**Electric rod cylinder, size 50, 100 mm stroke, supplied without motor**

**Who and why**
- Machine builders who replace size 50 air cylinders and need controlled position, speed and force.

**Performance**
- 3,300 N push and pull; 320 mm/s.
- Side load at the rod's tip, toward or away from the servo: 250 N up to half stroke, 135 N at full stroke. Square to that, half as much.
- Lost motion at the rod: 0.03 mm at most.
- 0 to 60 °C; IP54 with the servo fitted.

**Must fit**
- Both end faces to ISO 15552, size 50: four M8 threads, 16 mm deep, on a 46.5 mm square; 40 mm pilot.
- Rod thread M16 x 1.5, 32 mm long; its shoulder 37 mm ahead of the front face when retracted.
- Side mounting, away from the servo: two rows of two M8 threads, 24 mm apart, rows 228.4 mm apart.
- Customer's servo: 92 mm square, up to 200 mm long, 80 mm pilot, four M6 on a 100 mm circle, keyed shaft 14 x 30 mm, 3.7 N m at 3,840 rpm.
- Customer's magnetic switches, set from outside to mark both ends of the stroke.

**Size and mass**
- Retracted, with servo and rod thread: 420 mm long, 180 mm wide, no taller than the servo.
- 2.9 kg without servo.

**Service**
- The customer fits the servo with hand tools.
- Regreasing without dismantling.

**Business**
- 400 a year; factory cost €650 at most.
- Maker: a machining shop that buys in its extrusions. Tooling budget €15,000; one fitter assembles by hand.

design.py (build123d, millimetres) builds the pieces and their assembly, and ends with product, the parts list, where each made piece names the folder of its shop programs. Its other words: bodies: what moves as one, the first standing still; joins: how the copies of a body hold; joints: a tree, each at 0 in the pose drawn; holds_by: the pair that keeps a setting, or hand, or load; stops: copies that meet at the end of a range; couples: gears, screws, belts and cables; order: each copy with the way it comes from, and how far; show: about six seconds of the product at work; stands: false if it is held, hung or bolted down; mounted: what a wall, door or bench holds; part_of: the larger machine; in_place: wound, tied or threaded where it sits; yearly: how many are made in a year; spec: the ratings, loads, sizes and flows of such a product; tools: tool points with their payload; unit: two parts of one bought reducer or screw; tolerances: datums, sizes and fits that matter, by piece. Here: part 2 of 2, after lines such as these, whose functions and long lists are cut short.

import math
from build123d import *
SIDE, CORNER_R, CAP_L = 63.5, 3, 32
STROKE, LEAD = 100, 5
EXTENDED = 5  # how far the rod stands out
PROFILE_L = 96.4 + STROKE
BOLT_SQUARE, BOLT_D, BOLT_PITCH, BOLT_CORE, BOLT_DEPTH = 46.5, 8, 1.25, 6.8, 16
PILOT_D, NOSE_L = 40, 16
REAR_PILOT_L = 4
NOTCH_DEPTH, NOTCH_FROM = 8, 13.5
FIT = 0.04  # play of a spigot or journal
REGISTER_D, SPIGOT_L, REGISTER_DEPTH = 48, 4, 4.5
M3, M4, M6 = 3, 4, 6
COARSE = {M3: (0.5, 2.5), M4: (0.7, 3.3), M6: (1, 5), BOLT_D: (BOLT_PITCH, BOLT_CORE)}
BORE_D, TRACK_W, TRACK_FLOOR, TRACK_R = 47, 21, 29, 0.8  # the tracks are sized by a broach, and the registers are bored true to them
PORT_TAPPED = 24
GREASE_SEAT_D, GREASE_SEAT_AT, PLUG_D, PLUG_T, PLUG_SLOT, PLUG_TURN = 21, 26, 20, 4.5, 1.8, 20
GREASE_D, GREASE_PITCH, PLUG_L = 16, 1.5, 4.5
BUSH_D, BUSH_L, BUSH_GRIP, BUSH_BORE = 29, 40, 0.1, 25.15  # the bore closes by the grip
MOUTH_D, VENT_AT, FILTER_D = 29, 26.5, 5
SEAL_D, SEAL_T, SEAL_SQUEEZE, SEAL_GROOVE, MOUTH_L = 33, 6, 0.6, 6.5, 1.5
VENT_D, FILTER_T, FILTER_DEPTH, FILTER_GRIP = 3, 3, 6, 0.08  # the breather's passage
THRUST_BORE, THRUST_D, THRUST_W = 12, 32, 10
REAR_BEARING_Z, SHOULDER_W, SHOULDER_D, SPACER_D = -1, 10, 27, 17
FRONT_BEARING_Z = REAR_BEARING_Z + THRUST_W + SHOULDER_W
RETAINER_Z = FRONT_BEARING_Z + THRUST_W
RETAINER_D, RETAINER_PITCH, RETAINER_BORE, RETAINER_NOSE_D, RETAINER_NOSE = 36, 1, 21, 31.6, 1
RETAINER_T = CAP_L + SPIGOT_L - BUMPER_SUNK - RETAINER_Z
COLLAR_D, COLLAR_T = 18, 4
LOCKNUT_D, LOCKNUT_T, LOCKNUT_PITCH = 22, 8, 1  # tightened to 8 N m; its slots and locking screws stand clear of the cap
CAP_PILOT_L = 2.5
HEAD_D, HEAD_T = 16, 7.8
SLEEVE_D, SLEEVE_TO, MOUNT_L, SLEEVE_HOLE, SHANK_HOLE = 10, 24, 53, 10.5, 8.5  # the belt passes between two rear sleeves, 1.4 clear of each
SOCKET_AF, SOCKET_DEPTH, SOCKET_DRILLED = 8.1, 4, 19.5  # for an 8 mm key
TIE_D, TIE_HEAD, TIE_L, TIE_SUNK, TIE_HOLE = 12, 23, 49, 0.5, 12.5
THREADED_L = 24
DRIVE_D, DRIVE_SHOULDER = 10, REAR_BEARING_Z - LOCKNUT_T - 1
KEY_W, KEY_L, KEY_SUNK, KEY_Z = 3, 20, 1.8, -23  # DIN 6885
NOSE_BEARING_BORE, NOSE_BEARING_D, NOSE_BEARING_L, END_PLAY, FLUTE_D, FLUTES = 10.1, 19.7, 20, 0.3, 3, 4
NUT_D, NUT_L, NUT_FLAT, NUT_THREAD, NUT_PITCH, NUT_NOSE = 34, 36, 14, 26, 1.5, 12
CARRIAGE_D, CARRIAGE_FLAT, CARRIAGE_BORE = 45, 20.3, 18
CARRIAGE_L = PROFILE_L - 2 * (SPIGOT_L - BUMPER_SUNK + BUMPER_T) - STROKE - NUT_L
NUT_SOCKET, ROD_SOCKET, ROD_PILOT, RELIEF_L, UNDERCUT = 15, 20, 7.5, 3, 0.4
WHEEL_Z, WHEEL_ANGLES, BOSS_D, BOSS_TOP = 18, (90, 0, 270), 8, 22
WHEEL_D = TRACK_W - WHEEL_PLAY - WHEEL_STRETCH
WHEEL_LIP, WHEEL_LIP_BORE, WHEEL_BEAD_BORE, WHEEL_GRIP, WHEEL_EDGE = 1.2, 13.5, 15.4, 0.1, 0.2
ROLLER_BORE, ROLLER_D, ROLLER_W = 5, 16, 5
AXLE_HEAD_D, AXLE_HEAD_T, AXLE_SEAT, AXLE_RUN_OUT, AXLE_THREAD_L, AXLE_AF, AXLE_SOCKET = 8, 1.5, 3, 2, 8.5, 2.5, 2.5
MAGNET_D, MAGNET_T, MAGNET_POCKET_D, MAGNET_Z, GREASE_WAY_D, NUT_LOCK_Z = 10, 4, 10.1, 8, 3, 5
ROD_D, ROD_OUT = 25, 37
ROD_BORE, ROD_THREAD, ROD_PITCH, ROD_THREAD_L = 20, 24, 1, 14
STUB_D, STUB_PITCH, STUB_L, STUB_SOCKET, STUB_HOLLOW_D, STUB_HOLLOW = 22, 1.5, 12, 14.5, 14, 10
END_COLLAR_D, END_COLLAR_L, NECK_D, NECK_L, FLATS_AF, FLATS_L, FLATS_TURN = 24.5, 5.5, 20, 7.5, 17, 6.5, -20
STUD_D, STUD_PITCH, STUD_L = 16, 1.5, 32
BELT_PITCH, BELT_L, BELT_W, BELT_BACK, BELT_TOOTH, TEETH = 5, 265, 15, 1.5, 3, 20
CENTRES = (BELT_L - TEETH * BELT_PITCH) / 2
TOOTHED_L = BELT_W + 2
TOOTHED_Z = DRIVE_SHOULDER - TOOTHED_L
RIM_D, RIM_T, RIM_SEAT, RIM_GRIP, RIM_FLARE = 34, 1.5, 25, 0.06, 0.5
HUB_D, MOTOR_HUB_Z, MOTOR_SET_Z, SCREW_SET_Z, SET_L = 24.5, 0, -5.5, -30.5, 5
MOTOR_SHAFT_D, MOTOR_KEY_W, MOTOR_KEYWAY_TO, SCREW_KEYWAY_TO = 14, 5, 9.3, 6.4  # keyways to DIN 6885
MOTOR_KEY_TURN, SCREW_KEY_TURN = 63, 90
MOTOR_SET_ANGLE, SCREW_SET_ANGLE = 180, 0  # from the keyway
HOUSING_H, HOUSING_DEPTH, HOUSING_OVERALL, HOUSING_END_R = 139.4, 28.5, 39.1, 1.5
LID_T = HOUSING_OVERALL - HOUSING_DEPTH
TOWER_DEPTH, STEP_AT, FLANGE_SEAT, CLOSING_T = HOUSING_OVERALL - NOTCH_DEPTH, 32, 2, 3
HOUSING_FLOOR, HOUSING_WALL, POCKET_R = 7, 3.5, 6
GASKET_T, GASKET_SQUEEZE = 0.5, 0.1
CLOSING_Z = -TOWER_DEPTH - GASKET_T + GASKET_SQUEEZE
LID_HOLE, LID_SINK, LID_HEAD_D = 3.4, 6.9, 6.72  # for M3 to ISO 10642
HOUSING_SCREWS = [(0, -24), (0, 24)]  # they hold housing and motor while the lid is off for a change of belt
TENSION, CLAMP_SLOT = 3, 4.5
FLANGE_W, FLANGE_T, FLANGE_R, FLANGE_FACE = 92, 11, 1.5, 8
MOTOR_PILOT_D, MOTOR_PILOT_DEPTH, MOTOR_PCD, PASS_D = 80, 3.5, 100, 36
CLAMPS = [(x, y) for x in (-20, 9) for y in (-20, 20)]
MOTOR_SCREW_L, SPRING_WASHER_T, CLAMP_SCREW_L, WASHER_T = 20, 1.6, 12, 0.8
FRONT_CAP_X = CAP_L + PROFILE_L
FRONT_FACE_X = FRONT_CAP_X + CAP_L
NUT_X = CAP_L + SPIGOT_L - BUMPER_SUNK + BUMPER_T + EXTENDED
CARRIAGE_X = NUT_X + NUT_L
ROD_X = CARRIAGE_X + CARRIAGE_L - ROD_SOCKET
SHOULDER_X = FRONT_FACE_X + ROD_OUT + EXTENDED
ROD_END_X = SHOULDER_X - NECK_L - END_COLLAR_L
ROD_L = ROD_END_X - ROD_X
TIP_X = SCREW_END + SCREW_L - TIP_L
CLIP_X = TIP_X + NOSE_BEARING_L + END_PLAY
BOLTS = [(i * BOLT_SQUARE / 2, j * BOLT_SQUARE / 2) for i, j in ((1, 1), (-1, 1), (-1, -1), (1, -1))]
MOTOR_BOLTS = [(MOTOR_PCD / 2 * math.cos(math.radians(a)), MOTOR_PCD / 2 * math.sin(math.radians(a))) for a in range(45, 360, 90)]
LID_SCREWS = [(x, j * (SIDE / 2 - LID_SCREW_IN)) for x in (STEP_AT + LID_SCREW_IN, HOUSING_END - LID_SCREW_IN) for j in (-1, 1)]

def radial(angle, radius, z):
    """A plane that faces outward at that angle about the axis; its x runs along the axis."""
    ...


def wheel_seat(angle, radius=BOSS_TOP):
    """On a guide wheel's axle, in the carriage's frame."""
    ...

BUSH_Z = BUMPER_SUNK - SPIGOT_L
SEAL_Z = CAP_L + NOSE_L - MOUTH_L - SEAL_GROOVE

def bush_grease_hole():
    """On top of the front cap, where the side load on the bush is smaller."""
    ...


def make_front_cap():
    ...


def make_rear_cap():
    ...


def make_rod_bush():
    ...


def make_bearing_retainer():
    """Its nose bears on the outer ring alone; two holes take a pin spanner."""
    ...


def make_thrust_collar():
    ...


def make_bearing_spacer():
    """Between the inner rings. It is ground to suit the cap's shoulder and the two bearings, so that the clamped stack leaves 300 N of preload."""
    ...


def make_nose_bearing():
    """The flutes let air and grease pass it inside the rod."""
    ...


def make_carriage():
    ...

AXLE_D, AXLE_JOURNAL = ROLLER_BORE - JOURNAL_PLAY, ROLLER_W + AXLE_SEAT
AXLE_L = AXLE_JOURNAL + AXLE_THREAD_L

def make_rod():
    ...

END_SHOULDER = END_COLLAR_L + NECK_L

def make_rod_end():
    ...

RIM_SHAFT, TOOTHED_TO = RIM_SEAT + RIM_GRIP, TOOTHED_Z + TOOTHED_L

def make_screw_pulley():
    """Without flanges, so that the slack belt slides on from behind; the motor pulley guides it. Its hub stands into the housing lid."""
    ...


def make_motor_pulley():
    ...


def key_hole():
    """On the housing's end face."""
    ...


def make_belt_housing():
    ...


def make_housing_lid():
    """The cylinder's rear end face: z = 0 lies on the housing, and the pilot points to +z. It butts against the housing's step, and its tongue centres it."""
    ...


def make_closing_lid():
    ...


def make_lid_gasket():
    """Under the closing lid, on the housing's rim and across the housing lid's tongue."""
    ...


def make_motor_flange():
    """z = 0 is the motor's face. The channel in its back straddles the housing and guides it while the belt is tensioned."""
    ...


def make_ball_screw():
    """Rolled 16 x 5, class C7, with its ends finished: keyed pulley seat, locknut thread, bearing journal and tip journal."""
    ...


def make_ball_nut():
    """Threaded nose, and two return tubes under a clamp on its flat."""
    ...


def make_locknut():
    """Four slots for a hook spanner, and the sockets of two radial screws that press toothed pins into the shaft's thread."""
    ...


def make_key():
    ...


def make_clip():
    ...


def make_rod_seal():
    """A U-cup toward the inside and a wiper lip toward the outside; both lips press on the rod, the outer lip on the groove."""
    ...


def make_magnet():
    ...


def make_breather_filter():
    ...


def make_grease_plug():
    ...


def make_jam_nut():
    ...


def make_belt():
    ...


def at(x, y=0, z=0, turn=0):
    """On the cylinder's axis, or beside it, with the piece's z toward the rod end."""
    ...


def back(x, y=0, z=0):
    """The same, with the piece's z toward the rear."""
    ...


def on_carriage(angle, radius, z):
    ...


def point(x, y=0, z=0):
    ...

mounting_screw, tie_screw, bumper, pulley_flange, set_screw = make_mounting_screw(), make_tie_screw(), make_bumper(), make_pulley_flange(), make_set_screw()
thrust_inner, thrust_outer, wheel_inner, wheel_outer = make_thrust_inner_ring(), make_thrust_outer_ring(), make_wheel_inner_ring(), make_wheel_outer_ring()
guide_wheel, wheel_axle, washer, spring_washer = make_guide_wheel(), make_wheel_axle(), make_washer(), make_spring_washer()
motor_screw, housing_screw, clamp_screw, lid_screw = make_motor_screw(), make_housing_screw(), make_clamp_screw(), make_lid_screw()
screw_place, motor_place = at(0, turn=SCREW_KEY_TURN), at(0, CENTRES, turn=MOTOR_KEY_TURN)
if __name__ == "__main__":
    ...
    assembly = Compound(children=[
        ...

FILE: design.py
        at(0) * make_rear_cap(),  # Rear cap-1
        at(FRONT_CAP_X) * make_front_cap(),  # Front cap-1
        *[at(FRONT_FACE_X - NOTCH_DEPTH + HEAD_T, y, z) * mounting_screw for y, z in BOLTS],  # Mounting screw
        *[back(-TOWER_DEPTH - HEAD_T, y, z) * mounting_screw for y, z in BOLTS],  # Mounting screw
        *[back(TIE_SUNK, y, z) * tie_screw for y, z in BOLTS],  # Tie screw
        at(FRONT_CAP_X + BUSH_Z) * make_rod_bush(),  # Rod bush-1
        at(FRONT_CAP_X) * bush_grease_hole().location * set_screw,  # Bush grease plug-1
        at(FRONT_CAP_X + SEAL_Z + SEAL_GROOVE - SEAL_T) * make_rod_seal(),  # Rod seal-1
        at(FRONT_FACE_X - FILTER_DEPTH, VENT_AT) * make_breather_filter(),  # Breather filter-1
        at(RETAINER_Z + RETAINER_T) * bumper,  # Bumper-1
        back(FRONT_CAP_X + BUSH_Z) * bumper,  # Bumper-2
        at(CAP_L) * radial(180, GREASE_SEAT_AT, PROFILE_L / 2).location * Rot(0, 0, PLUG_TURN) * make_grease_plug(),  # Grease plug-1
        *[at(x) * thrust_outer for x in (REAR_BEARING_Z, FRONT_BEARING_Z)],  # Thrust bearing outer ring
        *[at(x) * thrust_inner for x in (REAR_BEARING_Z, FRONT_BEARING_Z)],  # Thrust bearing inner ring
        at(RETAINER_Z) * make_bearing_retainer(),  # Bearing retainer-1
        screw_place * make_ball_screw(),  # Ball screw-1
        at(RETAINER_Z) * make_thrust_collar(),  # Thrust collar-1
        at(FRONT_BEARING_Z - SHOULDER_W) * make_bearing_spacer(),  # Bearing spacer-1
        at(REAR_BEARING_Z - LOCKNUT_T) * make_locknut(),  # Locknut-1
        at(TIP_X) * make_nose_bearing(),  # Nose bearing-1
        at(CLIP_X) * make_clip(),  # Clip-1
        at(NUT_X) * make_ball_nut(),  # Ball nut-1
        at(CARRIAGE_X) * make_carriage(),  # Carriage-1
        on_carriage(180, CARRIAGE_FLAT - MAGNET_T, MAGNET_Z) * make_magnet(),  # Magnet-1
        on_carriage(0, NUT_THREAD / 2 + SET_L, NUT_LOCK_Z) * set_screw,  # Set screw-1
        *[at(CARRIAGE_X) * wheel_seat(a) * guide_wheel for a in WHEEL_ANGLES],  # Guide wheel
        *[at(CARRIAGE_X) * wheel_seat(a) * wheel_outer for a in WHEEL_ANGLES],  # Wheel bearing outer ring
        *[at(CARRIAGE_X) * wheel_seat(a) * wheel_inner for a in WHEEL_ANGLES],  # Wheel bearing inner ring
        *[at(CARRIAGE_X) * wheel_seat(a, BOSS_TOP + ROLLER_W) * wheel_axle for a in WHEEL_ANGLES],  # Wheel axle
        at(ROD_X) * make_rod(),  # Rod-1
        at(ROD_END_X, turn=FLATS_TURN) * make_rod_end(),  # Rod end-1
        at(SHOULDER_X) * make_jam_nut(),  # Jam nut-1
        screw_place * radial(0, DRIVE_D / 2 - KEY_SUNK, KEY_Z).location * make_key(),  # Key-1
        screw_place * make_screw_pulley(),  # Screw pulley-1
        screw_place * radial(SCREW_SET_ANGLE, DRIVE_D / 2 - KEY_SUNK + KEY_W + SET_L, SCREW_SET_Z).location * set_screw,  # Set screw-2
        motor_place * make_motor_pulley(),  # Motor pulley-1
        motor_place * radial(MOTOR_SET_ANGLE, MOTOR_SHAFT_D / 2 + SET_L, MOTOR_SET_Z).location * set_screw,  # Set screw-3
        at(TOOTHED_TO, CENTRES) * pulley_flange,  # Pulley flange-1
        back(TOOTHED_Z, CENTRES) * pulley_flange,  # Pulley flange-2
        at(TOOTHED_Z + (TOOTHED_L - BELT_W) / 2) * make_belt(),  # Belt-1
        at(0) * make_belt_housing(),  # Belt housing-1
        *[back(-HOUSING_FLOOR, y, z) * housing_screw for y, z in HOUSING_SCREWS],  # Housing screw
        back(-HOUSING_DEPTH) * make_housing_lid(),  # Housing lid-1
        at(0) * key_hole().location * set_screw,  # Key hole plug-1
        back(GASKET_SQUEEZE / 2 - TOWER_DEPTH) * make_lid_gasket(),  # Lid gasket-1
        back(CLOSING_Z) * make_closing_lid(),  # Closing lid-1
        *[back(CLOSING_Z - CLOSING_T + (LID_SINK - LID_HEAD_D) / 2, y, z) * lid_screw for y, z in LID_SCREWS],  # Lid screw
        at(FLANGE_FACE, CENTRES) * make_motor_flange(),  # Motor flange-1
        *[back(-HOUSING_FLOOR, CENTRES + y, z) * washer for y, z in CLAMPS],  # Clamp washer
        *[back(-HOUSING_FLOOR - WASHER_T, CENTRES + y, z) * clamp_screw for y, z in CLAMPS],  # Clamp screw
        *[at(FLANGE_FACE, CENTRES + y, z) * spring_washer for y, z in MOTOR_BOLTS],  # Spring washer
        *[at(FLANGE_FACE + SPRING_WASHER_T, CENTRES + y, z) * motor_screw for y, z in MOTOR_BOLTS],  # Motor screw
    ])


def copies(name, *numbers):
    return [f"{name}-{n}" for n in numbers]


def thread(male, d, pitch, z0, z1, x=0, y=0):
    return {"male": male, "d": d, "pitch": pitch, "from": [x, y, z0], "to": [x, y, z1]}


def cross_thread(d, pitch, mouth, depth):
    return {"male": False, "d": d, "pitch": pitch, "from": list(mouth.position), "to": list((mouth * Pos(0, 0, -depth)).position)}


def made(folder, material, finish, *threads):
    return {"folder": folder, "material": material, "finish": finish, **({"threads": list(threads)} if threads else {})}


def put(names, way=None, travel=None):
    return {"put": [names] if isinstance(names, str) else names, **({"from": list(way), "travel": travel} if way else {})}


def fit(d, z, size, **more):
    """A toleranced diameter about the piece's axis."""
    return {"at": [0, d / 2, z], "size": size, **more}


def drawing(*features, datums=()):
    return {"general": "ISO 2768-mK", **({"datums": list(datums)} if datums else {}), "features": list(features)}


def outward(angle):
    """The direction at that angle about the cylinder's axis, from the motor side."""
    return [0, round(math.cos(math.radians(angle)), 6), round(math.sin(math.radians(angle)), 6)]


ALUMINIUM, BLACK, FRONT, REAR = "aluminium 6061-T6", "black anodised", (1, 0, 0), (-1, 0, 0)
BALL_SCREW = "ball screw 16 x 5, class C7, rolled, ends finished, with tube-return nut, lightly preloaded by oversize balls, no axial play"
THRUST_BEARING = "angular contact ball bearing 7201 B-2RS, sealed, 12 x 32 x 10"
SET_SCREW = "ISO4026 M4x5, thread lock patch"
FOUR, WHEELS = (1, 2, 3, 4), list(enumerate(WHEEL_ANGLES, 1))
DEGREES_A_MM = 360 / LEAD
ROD_TIP = point(SHOULDER_X + STUD_L)

product = {
    "name": "Electric rod cylinder, size 50: bare linear axis with ball screw and parallel belt",
    "yearly": 400,
    "pieces": {
        "Profile": made("profile", "aluminium 6063-T6", "aluminium",
                        *[thread(False, BOLT_D, BOLT_PITCH, z0, z1, x, y) for x, y in BOLTS for z0, z1 in ((0, PORT_TAPPED), (PROFILE_L, PROFILE_L - PORT_TAPPED))],
                        cross_thread(GREASE_D, GREASE_PITCH, radial(180, GREASE_SEAT_AT, PROFILE_L / 2).location, PLUG_L)),
        "Rear cap": made("rear_cap", ALUMINIUM, BLACK, thread(False, RETAINER_D, RETAINER_PITCH, RETAINER_Z + RETAINER_T, RETAINER_Z + RETAINER_NOSE)),
        "Front cap": made("front_cap", ALUMINIUM, BLACK),
        "Mounting screw": made("mounting_screw", "alloy steel 42CrMo4", "zinc steel", thread(True, BOLT_D, BOLT_PITCH, THREADED_L - MOUNT_L, -MOUNT_L),
                               thread(False, BOLT_D, BOLT_PITCH, -SOCKET_DEPTH, -BOLT_DEPTH)),
        "Tie screw": made("tie_screw", "alloy steel 42CrMo4", "zinc steel", thread(True, BOLT_D, BOLT_PITCH, THREADED_L - TIE_L, -TIE_L),
                          thread(False, BOLT_D, BOLT_PITCH, -SOCKET_DEPTH, -BOLT_DEPTH)),
        "Rod bush": made("rod_bush", "acetal (POM)", "black plastic"),
        "Bumper": made("bumper", "TPU", "#d9a441 plastic"),
        "Bearing retainer": made("bearing_retainer", "free-cutting steel 11SMnPb30", "blackened steel", thread(True, RETAINER_D, RETAINER_PITCH, RETAINER_T, RETAINER_NOSE)),
        "Thrust collar": made("thrust_collar", "alloy steel 42CrMo4", "blackened steel"),
        "Bearing spacer": made("bearing_spacer", "alloy steel 42CrMo4", "blackened steel"),
        "Nose bearing": made("nose_bearing", "acetal (POM)", "white plastic"),
        "Carriage": made("carriage", ALUMINIUM, "aluminium", thread(False, NUT_THREAD, NUT_PITCH, 0, NUT_SOCKET - RELIEF_L),
                         thread(False, ROD_THREAD, ROD_PITCH, CARRIAGE_L - ROD_PILOT, CARRIAGE_L - ROD_SOCKET + RELIEF_L),
                         *[cross_thread(M4, COARSE[M4][0], wheel_seat(a, BOSS_TOP - AXLE_SEAT - AXLE_RUN_OUT), AXLE_THREAD_L - AXLE_RUN_OUT) for a in WHEEL_ANGLES]),
        "Guide wheel": made("guide_wheel", "PA12", "#e8e2d0 plastic"),  # cast nylon bar, which hardly swells
        "Wheel axle": made("wheel_axle", "alloy steel 42CrMo4", "blackened steel", thread(True, M4, COARSE[M4][0], -AXLE_JOURNAL - 1, -AXLE_L)),
        "Rod": made("rod", "stainless steel 304", "polished stainless steel", thread(True, ROD_THREAD, ROD_PITCH, ROD_THREAD_L, 0),
                    thread(False, STUB_D, STUB_PITCH, ROD_L, ROD_L - STUB_SOCKET)),
        "Rod end": made("rod_end", "stainless steel 303", "stainless steel", thread(True, STUB_D, STUB_PITCH, -RELIEF_L, -STUB_L),
                        thread(True, STUD_D, STUD_PITCH, END_SHOULDER + RELIEF_L, END_SHOULDER + STUD_L)),
        "Screw pulley": made("screw_pulley", ALUMINIUM, "aluminium"),
        "Motor pulley": made("motor_pulley", ALUMINIUM, "aluminium"),
        "Pulley flange": made("pulley_flange", ALUMINIUM, "aluminium"),
        "Belt housing": made("belt_housing", ALUMINIUM, BLACK),
        "Lid gasket": made("lid_gasket", "rubber NBR", "black rubber"),
        "Housing lid": made("housing_lid", ALUMINIUM, BLACK),
        "Closing lid": made("closing_lid", "aluminium 5052-H32", BLACK),
        "Motor flange": made("motor_flange", ALUMINIUM, BLACK),
        "Ball screw": {"bought": BALL_SCREW, "material": "steel", "finish": "steel", "grams": 350,
                       "threads": [thread(True, THRUST_BORE, LOCKNUT_PITCH, REAR_BEARING_Z + 1, DRIVE_SHOULDER)]},
        "Ball nut": {"bought": BALL_SCREW, "material": "steel", "finish": "steel", "grams": 215, "threads": [thread(True, NUT_THREAD, NUT_PITCH, NUT_L, NUT_L + NUT_NOSE)]},
        "Thrust bearing outer ring": {"bought": THRUST_BEARING, "material": "steel", "finish": "steel", "grams": 24},
        "Thrust bearing inner ring": {"bought": THRUST_BEARING, "material": "steel", "finish": "steel", "grams": 12},
        "Wheel bearing outer ring": {"bought": "BEARING 625"},
        "Wheel bearing inner ring": {"bought": "BEARING 625"},
        "Locknut": {"bought": "precision locknut ZM12, M12 x 1, with two radial locking screws", "material": "steel", "finish": "blackened steel", "grams": 15,
                    "threads": [thread(False, THRUST_BORE, LOCKNUT_PITCH, 0, LOCKNUT_T)]},
        "Clip": {"bought": "DIN6799 8"},
        "Key": {"bought": "parallel key DIN 6885 A 3 x 3 x 20", "material": "steel", "finish": "steel", "grams": 1.4},
        "Belt": {"bought": "toothed belt HTD 265-5M-15, 5 mm pitch, high-power grade (CXP, Omega HP)", "material": "rubber", "finish": "black rubber", "grams": 16},
        "Rod seal": {"bought": "polyurethane rod lip and wiper seal 25 x 33 x 6", "material": "TPU", "finish": "black rubber", "grams": 2},
        "Breather filter": {"bought": "sintered bronze filter disc 5 x 3", "material": "sintered bronze", "finish": "bronze", "grams": 0.3},
        "Magnet": {"bought": "MAGNET 10x4"},
        "Grease plug": {"bought": "slotted blanking plug M16 x 1.5, aluminium", "material": "aluminium", "finish": "aluminium", "grams": 6,
                        "threads": [thread(True, GREASE_D, GREASE_PITCH, 0, -PLUG_L)]},
        "Jam nut": {"bought": "ISO4035 M16x1.5", "finish": "stainless steel"},
        "Set screw": {"bought": SET_SCREW, "finish": "blackened steel"},
        "Key hole plug": {"bought": SET_SCREW, "finish": "blackened steel"},
        "Bush grease plug": {"bought": SET_SCREW, "finish": "blackened steel"},
        "Housing screw": {"bought": "ISO4762 M4x16, thread lock", "finish": "blackened steel"},
        "Lid screw": {"bought": "ISO10642 M3x10, thread lock"},
        "Clamp screw": {"bought": "ISO7380 M4x12, thread lock", "finish": "blackened steel"},
        "Clamp washer": {"bought": "ISO7089 M4"},
        "Motor screw": {"bought": "ISO4762 M6x20", "finish": "zinc steel"},
        "Spring washer": {"bought": "spring lock washer DIN 7980, 6 mm", "material": "steel", "finish": "zinc steel", "grams": 0.6},
    },
    "bodies": {
        "frame": ["Profile-1"],
        "motor flange": ["Motor flange-1", *[copy for name in ("Clamp screw", "Clamp washer", "Motor screw", "Spring washer") for copy in copies(name, *FOUR)]],
        "motor pulley": ["Motor pulley-1", "Set screw-3", *copies("Pulley flange", 1, 2)],
        "screw": ["Ball screw-1", "Thrust collar-1", "Bearing spacer-1", "Locknut-1", "Clip-1", "Key-1", "Screw pulley-1", "Set screw-2", *copies("Thrust bearing inner ring", 1, 2)],
        "nose bearing": ["Nose bearing-1"],
        "rod": ["Carriage-1", "Ball nut-1", "Magnet-1", "Set screw-1", "Rod-1", "Rod end-1", "Jam nut-1",
                *copies("Wheel axle", 1, 2, 3), *copies("Wheel bearing inner ring", 1, 2, 3)],
        **{f"wheel {n}": [f"Guide wheel-{n}", f"Wheel bearing outer ring-{n}"] for n, _ in WHEELS},
    },
    "joins": [
        ["Breather filter-1", "Front cap-1", "press"], ["Magnet-1", "Carriage-1", "glue"],
        ["Bumper-1", "Rear cap-1", "snap"], ["Bumper-2", "Front cap-1", "snap"],
        *[["Rod bush-1", "Front cap-1", join] for join in ("press", "snap")],
        *[[f"Guide wheel-{n}", f"Wheel bearing outer ring-{n}", join] for n, _ in WHEELS for join in ("press", "snap")],
        ["Rod-1", "Carriage-1", "glue"], ["Rod end-1", "Rod-1", "glue"], ["Bearing retainer-1", "Rear cap-1", "glue"],
        *[[f"Wheel axle-{n}", "Carriage-1", "glue"] for n, _ in WHEELS],
        *[[flange, "Motor pulley-1", "press"] for flange in copies("Pulley flange", 1, 2)],
    ],
    # This cylinder comes without a motor; the servo that is bolted on brings encoder and brake.
    "joints": [
        # The range is that of the slots. The belt is taut in the middle, and the outer half only takes up its tolerance and stretch
        {"name": "tension", "type": "slide", "on": "frame", "moves": "motor flange", "at": point(-FLANGE_SEAT, CENTRES), "axis": [0, 1, 0], "range": [-TENSION, TENSION],
         "holds_by": ["Motor flange-1", "Belt housing-1"]},
        # The motor pulley has no bearing of its own: it hangs in the belt until the servo's shaft carries it on this axis
        {"name": "motor", "type": "hinge", "on": "motor flange", "moves": "motor pulley", "at": point(TOOTHED_Z + TOOTHED_L / 2, CENTRES), "axis": REAR,
         "range": [-EXTENDED * DEGREES_A_MM, (STROKE - EXTENDED) * DEGREES_A_MM]},
        {"name": "screw", "type": "hinge", "on": "frame", "moves": "screw", "at": point(CAP_L / 2), "axis": REAR},
        # The nose bearing floats: the screw's tip turns in it and the rod slides over it, so that it lags the screw in use
        {"name": "nose bearing", "type": "hinge", "on": "screw", "moves": "nose bearing", "at": point(TIP_X + NOSE_BEARING_L / 2), "axis": REAR},
        {"name": "stroke", "type": "slide", "on": "frame", "moves": "rod", "at": point(FRONT_FACE_X), "axis": FRONT, "range": [-EXTENDED, STROKE - EXTENDED]},
        # Each guide wheel rolls on whichever flank of its track the nut's torque or a side load presses it to; with no fixed sense it has no couple
        *[{"name": f"wheel {n}", "type": "hinge", "on": "rod", "moves": f"wheel {n}", "at": list((at(CARRIAGE_X) * wheel_seat(a, BOSS_TOP + ROLLER_W / 2)).position), "axis": outward(a)}
          for n, a in WHEELS],
    ],
    "couples": [
        {"follows": "screw", "drive": "motor", "ratio": 1, "between": ["Screw pulley-1", "Motor pulley-1"], "belt": "Belt-1"},
        {"follows": "stroke", "drive": "screw", "ratio": LEAD / 360, "between": ["Ball nut-1", "Ball screw-1"], "unit": True},
    ],
    "stops": [
        *[{"joint": "tension", "at": end, "between": ["Clamp screw-1", "Belt housing-1"]} for end in (-TENSION, TENSION)],
        {"joint": "stroke", "at": -EXTENDED, "between": ["Ball nut-1", "Bumper-1"]},
        {"joint": "stroke", "at": STROKE - EXTENDED, "between": ["Carriage-1", "Bumper-2"]},
    ],
    "order": [
        *[{"group": f"wheel {n}", "steps": [put(f"Guide wheel-{n}"), put([f"Wheel bearing outer ring-{n}", f"Wheel bearing inner ring-{n}"], outward(a), 10)]} for n, a in WHEELS],
        {"group": "carriage", "steps": [
            put("Carriage-1"),
            *[step for n, a in WHEELS for step in (put(f"@wheel {n}", outward(a), 10), put(f"Wheel axle-{n}", outward(a), 20))],
            put("Magnet-1", outward(180), 10)]},
        {"group": "rod", "steps": [put("Rod-1"), put("Rod end-1", FRONT, 20)]},
        {"group": "screw", "steps": [put(["Ball screw-1", "Ball nut-1"]), put("Thrust collar-1", REAR, 75)]},
        {"group": "front cap", "steps": [
            put("Front cap-1"), put("Rod bush-1", REAR, 45), put("Bush grease plug-1", outward(90), 10),
            put("Bumper-2", REAR, 10), put("Rod seal-1", FRONT, 12), put("Breather filter-1", FRONT, 25)]},
        {"group": "motor pulley", "steps": [
            put("Motor pulley-1"), put("Pulley flange-1", FRONT, 15), put("Pulley flange-2", REAR, 10), put("Set screw-3", outward(MOTOR_SET_ANGLE + MOTOR_KEY_TURN), 12)]},
        put("Rear cap-1"),
        put(["Thrust bearing outer ring-2", "Thrust bearing inner ring-2"], FRONT, 25),
        put("Bearing retainer-1", FRONT, 15),
        put("Bumper-1", FRONT, 10),
        put("@screw", FRONT, 80),
        put("Bearing spacer-1", REAR, 60),
        put(["Thrust bearing outer ring-1", "Thrust bearing inner ring-1"], REAR, 50),
        # The screw is still bare, and is held in soft jaws while its nut is tightened and locked.
        put("Locknut-1", REAR, 40),
        put("@carriage", FRONT, 210),
        put("Set screw-1", outward(0), 12),
        put("Nose bearing-1", FRONT, 30),
        put("Clip-1", outward(180), 20),
        put("@rod", FRONT, 180),
        put("Profile-1", FRONT, 310),
        put(copies("Tie screw", *FOUR), REAR, 80),
        put("@front cap", FRONT, 120),
        put(copies("Mounting screw", *FOUR), FRONT, 85),
        put("Jam nut-1", FRONT, 40),
        put("Key-1", outward(SCREW_KEY_TURN), 35),
        put("Screw pulley-1", REAR, 30),
        put("Set screw-2", outward(SCREW_KEY_TURN), 30),
        put("Belt housing-1", REAR, 40),
        put(copies("Housing screw", 1, 2), REAR, 45),
        put("Motor flange-1", FRONT, 30),
        put(copies("Clamp washer", *FOUR), REAR, 30),
        put(copies("Clamp screw", *FOUR), REAR, 40),
        put("@motor pulley", REAR, 40),
        # The belt is endless: with the flange slid in, it is looped over the motor pulley's flange and then pushed onto the screw pulley
        {"put": ["Belt-1"], "in_place": "wound"},
        put("Housing lid-1", REAR, 15),
        put(copies("Mounting screw", 5, 6, 7, 8), REAR, 65),
        put("Lid gasket-1", REAR, 15),
        put("Closing lid-1", REAR, 15),
        put(copies("Lid screw", *FOUR), REAR, 20),
        # To fit the servo, only this plug and the closing lid come off; belt and housing lid stay.
        put("Key hole plug-1", outward(0), 10),
        put("Grease plug-1", outward(180), 15),
        # The servo's screws are parked in the flange; with the servo under their heads they end inside it.
        put(copies("Spring washer", *FOUR), FRONT, 10),
        put(copies("Motor screw", *FOUR), FRONT, 25),
    ],
    "show": [
        {"move": {"motor": 90 * DEGREES_A_MM}, "seconds": 2.2},
        {"move": {"motor": 45 * DEGREES_A_MM}, "seconds": 1},
        {"move": {"motor": 90 * DEGREES_A_MM}, "seconds": 1},
        {"move": {"motor": 0}, "seconds": 2},
    ],
    "tolerances": {
        "Profile": drawing(*[{"at": [-REGISTER_D / 2, 0, z], "size": "H7"} for z in (SPIGOT_L / 2, PROFILE_L - SPIGOT_L / 2)],
                           *[{"at": list((radial(a, BOSS_TOP + ROLLER_W / 2, PROFILE_L / 2).location * Pos(0, j * TRACK_W / 2)).position), "place": 0.02}
                             for a in WHEEL_ANGLES for j in (-1, 1)]),
        "Rear cap": drawing(*[fit(THRUST_D, z + THRUST_W / 2, "H7", position=0.03, ra=0.8) for z in (REAR_BEARING_Z, FRONT_BEARING_Z)],
                            fit(REGISTER_D - FIT, CAP_L + SPIGOT_L / 2, "h7"), fit(PILOT_D - FIT, -CAP_PILOT_L / 2, "h8"),
                            datums=[[SIDE / 2 - 3, 0, CAP_L], [(REGISTER_D - FIT) / 2, 0, CAP_L + SPIGOT_L / 2]]),
        "Front cap": drawing(fit(BUSH_D, BUSH_Z + BUSH_L / 2, "H7", position=0.03), fit(REGISTER_D - FIT, -SPIGOT_L / 2, "h7"), fit(PILOT_D - FIT, CAP_L + NOSE_L / 2, "h9"),
                             fit(SEAL_D, SEAL_Z + SEAL_GROOVE / 2, "H10"), datums=[[3 - SIDE / 2, 0, 0], [(REGISTER_D - FIT) / 2, 0, -SPIGOT_L / 2]]),
        "Rod bush": drawing(fit(BUSH_D + BUSH_GRIP, BUSH_L / 2, "h8"), fit(BUSH_BORE, BUSH_L - 5, "H8")),
        "Rod": drawing(fit(ROD_D - FIT, ROD_L / 2, "h7", ra=0.4)),
        "Carriage": drawing(fit(ROD_D, CARRIAGE_L - ROD_PILOT / 2, "H7"),
                            *[{"at": list(wheel_seat(a, BOSS_TOP - AXLE_SEAT / 2).position), "size": "H7", "position": 0.05} for a in WHEEL_ANGLES],
                            datums=[[0, CARRIAGE_FLAT - 3, CARRIAGE_L], [0, ROD_D / 2, CARRIAGE_L - ROD_PILOT / 2]]),
        "Guide wheel": drawing(fit(WHEEL_D, ROLLER_W / 2, "h8"), fit(ROLLER_D - WHEEL_GRIP, ROLLER_W / 2, "H8")),
        "Wheel axle": drawing(fit(AXLE_D, -AXLE_JOURNAL / 2, "h6")),
        "Nose bearing": drawing(fit(NOSE_BEARING_BORE, NOSE_BEARING_L / 2, "H9")),
        "Thrust collar": drawing(fit(THRUST_BORE + FIT, COLLAR_T / 2, "H8")),
        "Bearing spacer": drawing(fit(THRUST_BORE + FIT, SHOULDER_W / 2, "H8"), {"at": [0, SPACER_D / 2 - 1, SHOULDER_W], "place": 0.005}, datums=[[0, SPACER_D / 2 - 1, 0]]),
        "Screw pulley": drawing(fit(DRIVE_D, TOOTHED_Z + TOOTHED_L / 2, "H7")),
        "Motor pulley": drawing(fit(MOTOR_SHAFT_D, TOOTHED_Z + TOOTHED_L / 2, "H8"),
                                *[fit(RIM_SHAFT, z, "h6") for z in (TOOTHED_Z - RIM_T / 2, TOOTHED_TO + RIM_T / 2)]),
        "Pulley flange": drawing(fit(RIM_SEAT, RIM_T / 2, "H6")),
        "Belt housing": drawing(fit(PILOT_D, -HOUSING_FLOOR / 2, "H8")),
        "Housing lid": drawing(fit(PILOT_D - FIT, LID_T + REAR_PILOT_L / 2, "h9")),
        "Motor flange": drawing(fit(MOTOR_PILOT_D, -MOTOR_PILOT_DEPTH / 2, "H7")),
    },
    # The payload is the side load at full stroke; the rod's thrust stands under "work" and "loads"
    "tools": [{"on": "Rod end-1", "at": ROD_TIP, "payload_kg": 13.5}],
    "stands": False,
    "mounted": ["Front cap-1", "Rear cap-1"],
    "part_of": "servo axis of a machine",
    "spec": {
        "grams": 2900,
        "size": [None, None, FLANGE_W],
        "rpm": 3840,
        "ip": 54,  # with the servo closing its flange
        "celsius": [0, 60],
        "mates": [["Rod end-1", "M16x1.5"], ["Motor flange-1", "PCD 100"]],
        "work": [{"drive": "motor", "by": "motor", "out": "stroke", "travel": STROKE, "newtons": 3300, "rated": 3700}],  # the servo must give 3.7 N m
        "loads": [{"on": "Rod end-1", "newtons": 3300, "way": REAR, "at": ROD_TIP}, {"on": "Rod end-1", "newtons": 3300, "way": FRONT, "at": ROD_TIP},
                  {"on": "Rod end-1", "newtons": 250, "way": [0, 1, 0], "at": ROD_TIP}],
    },
}
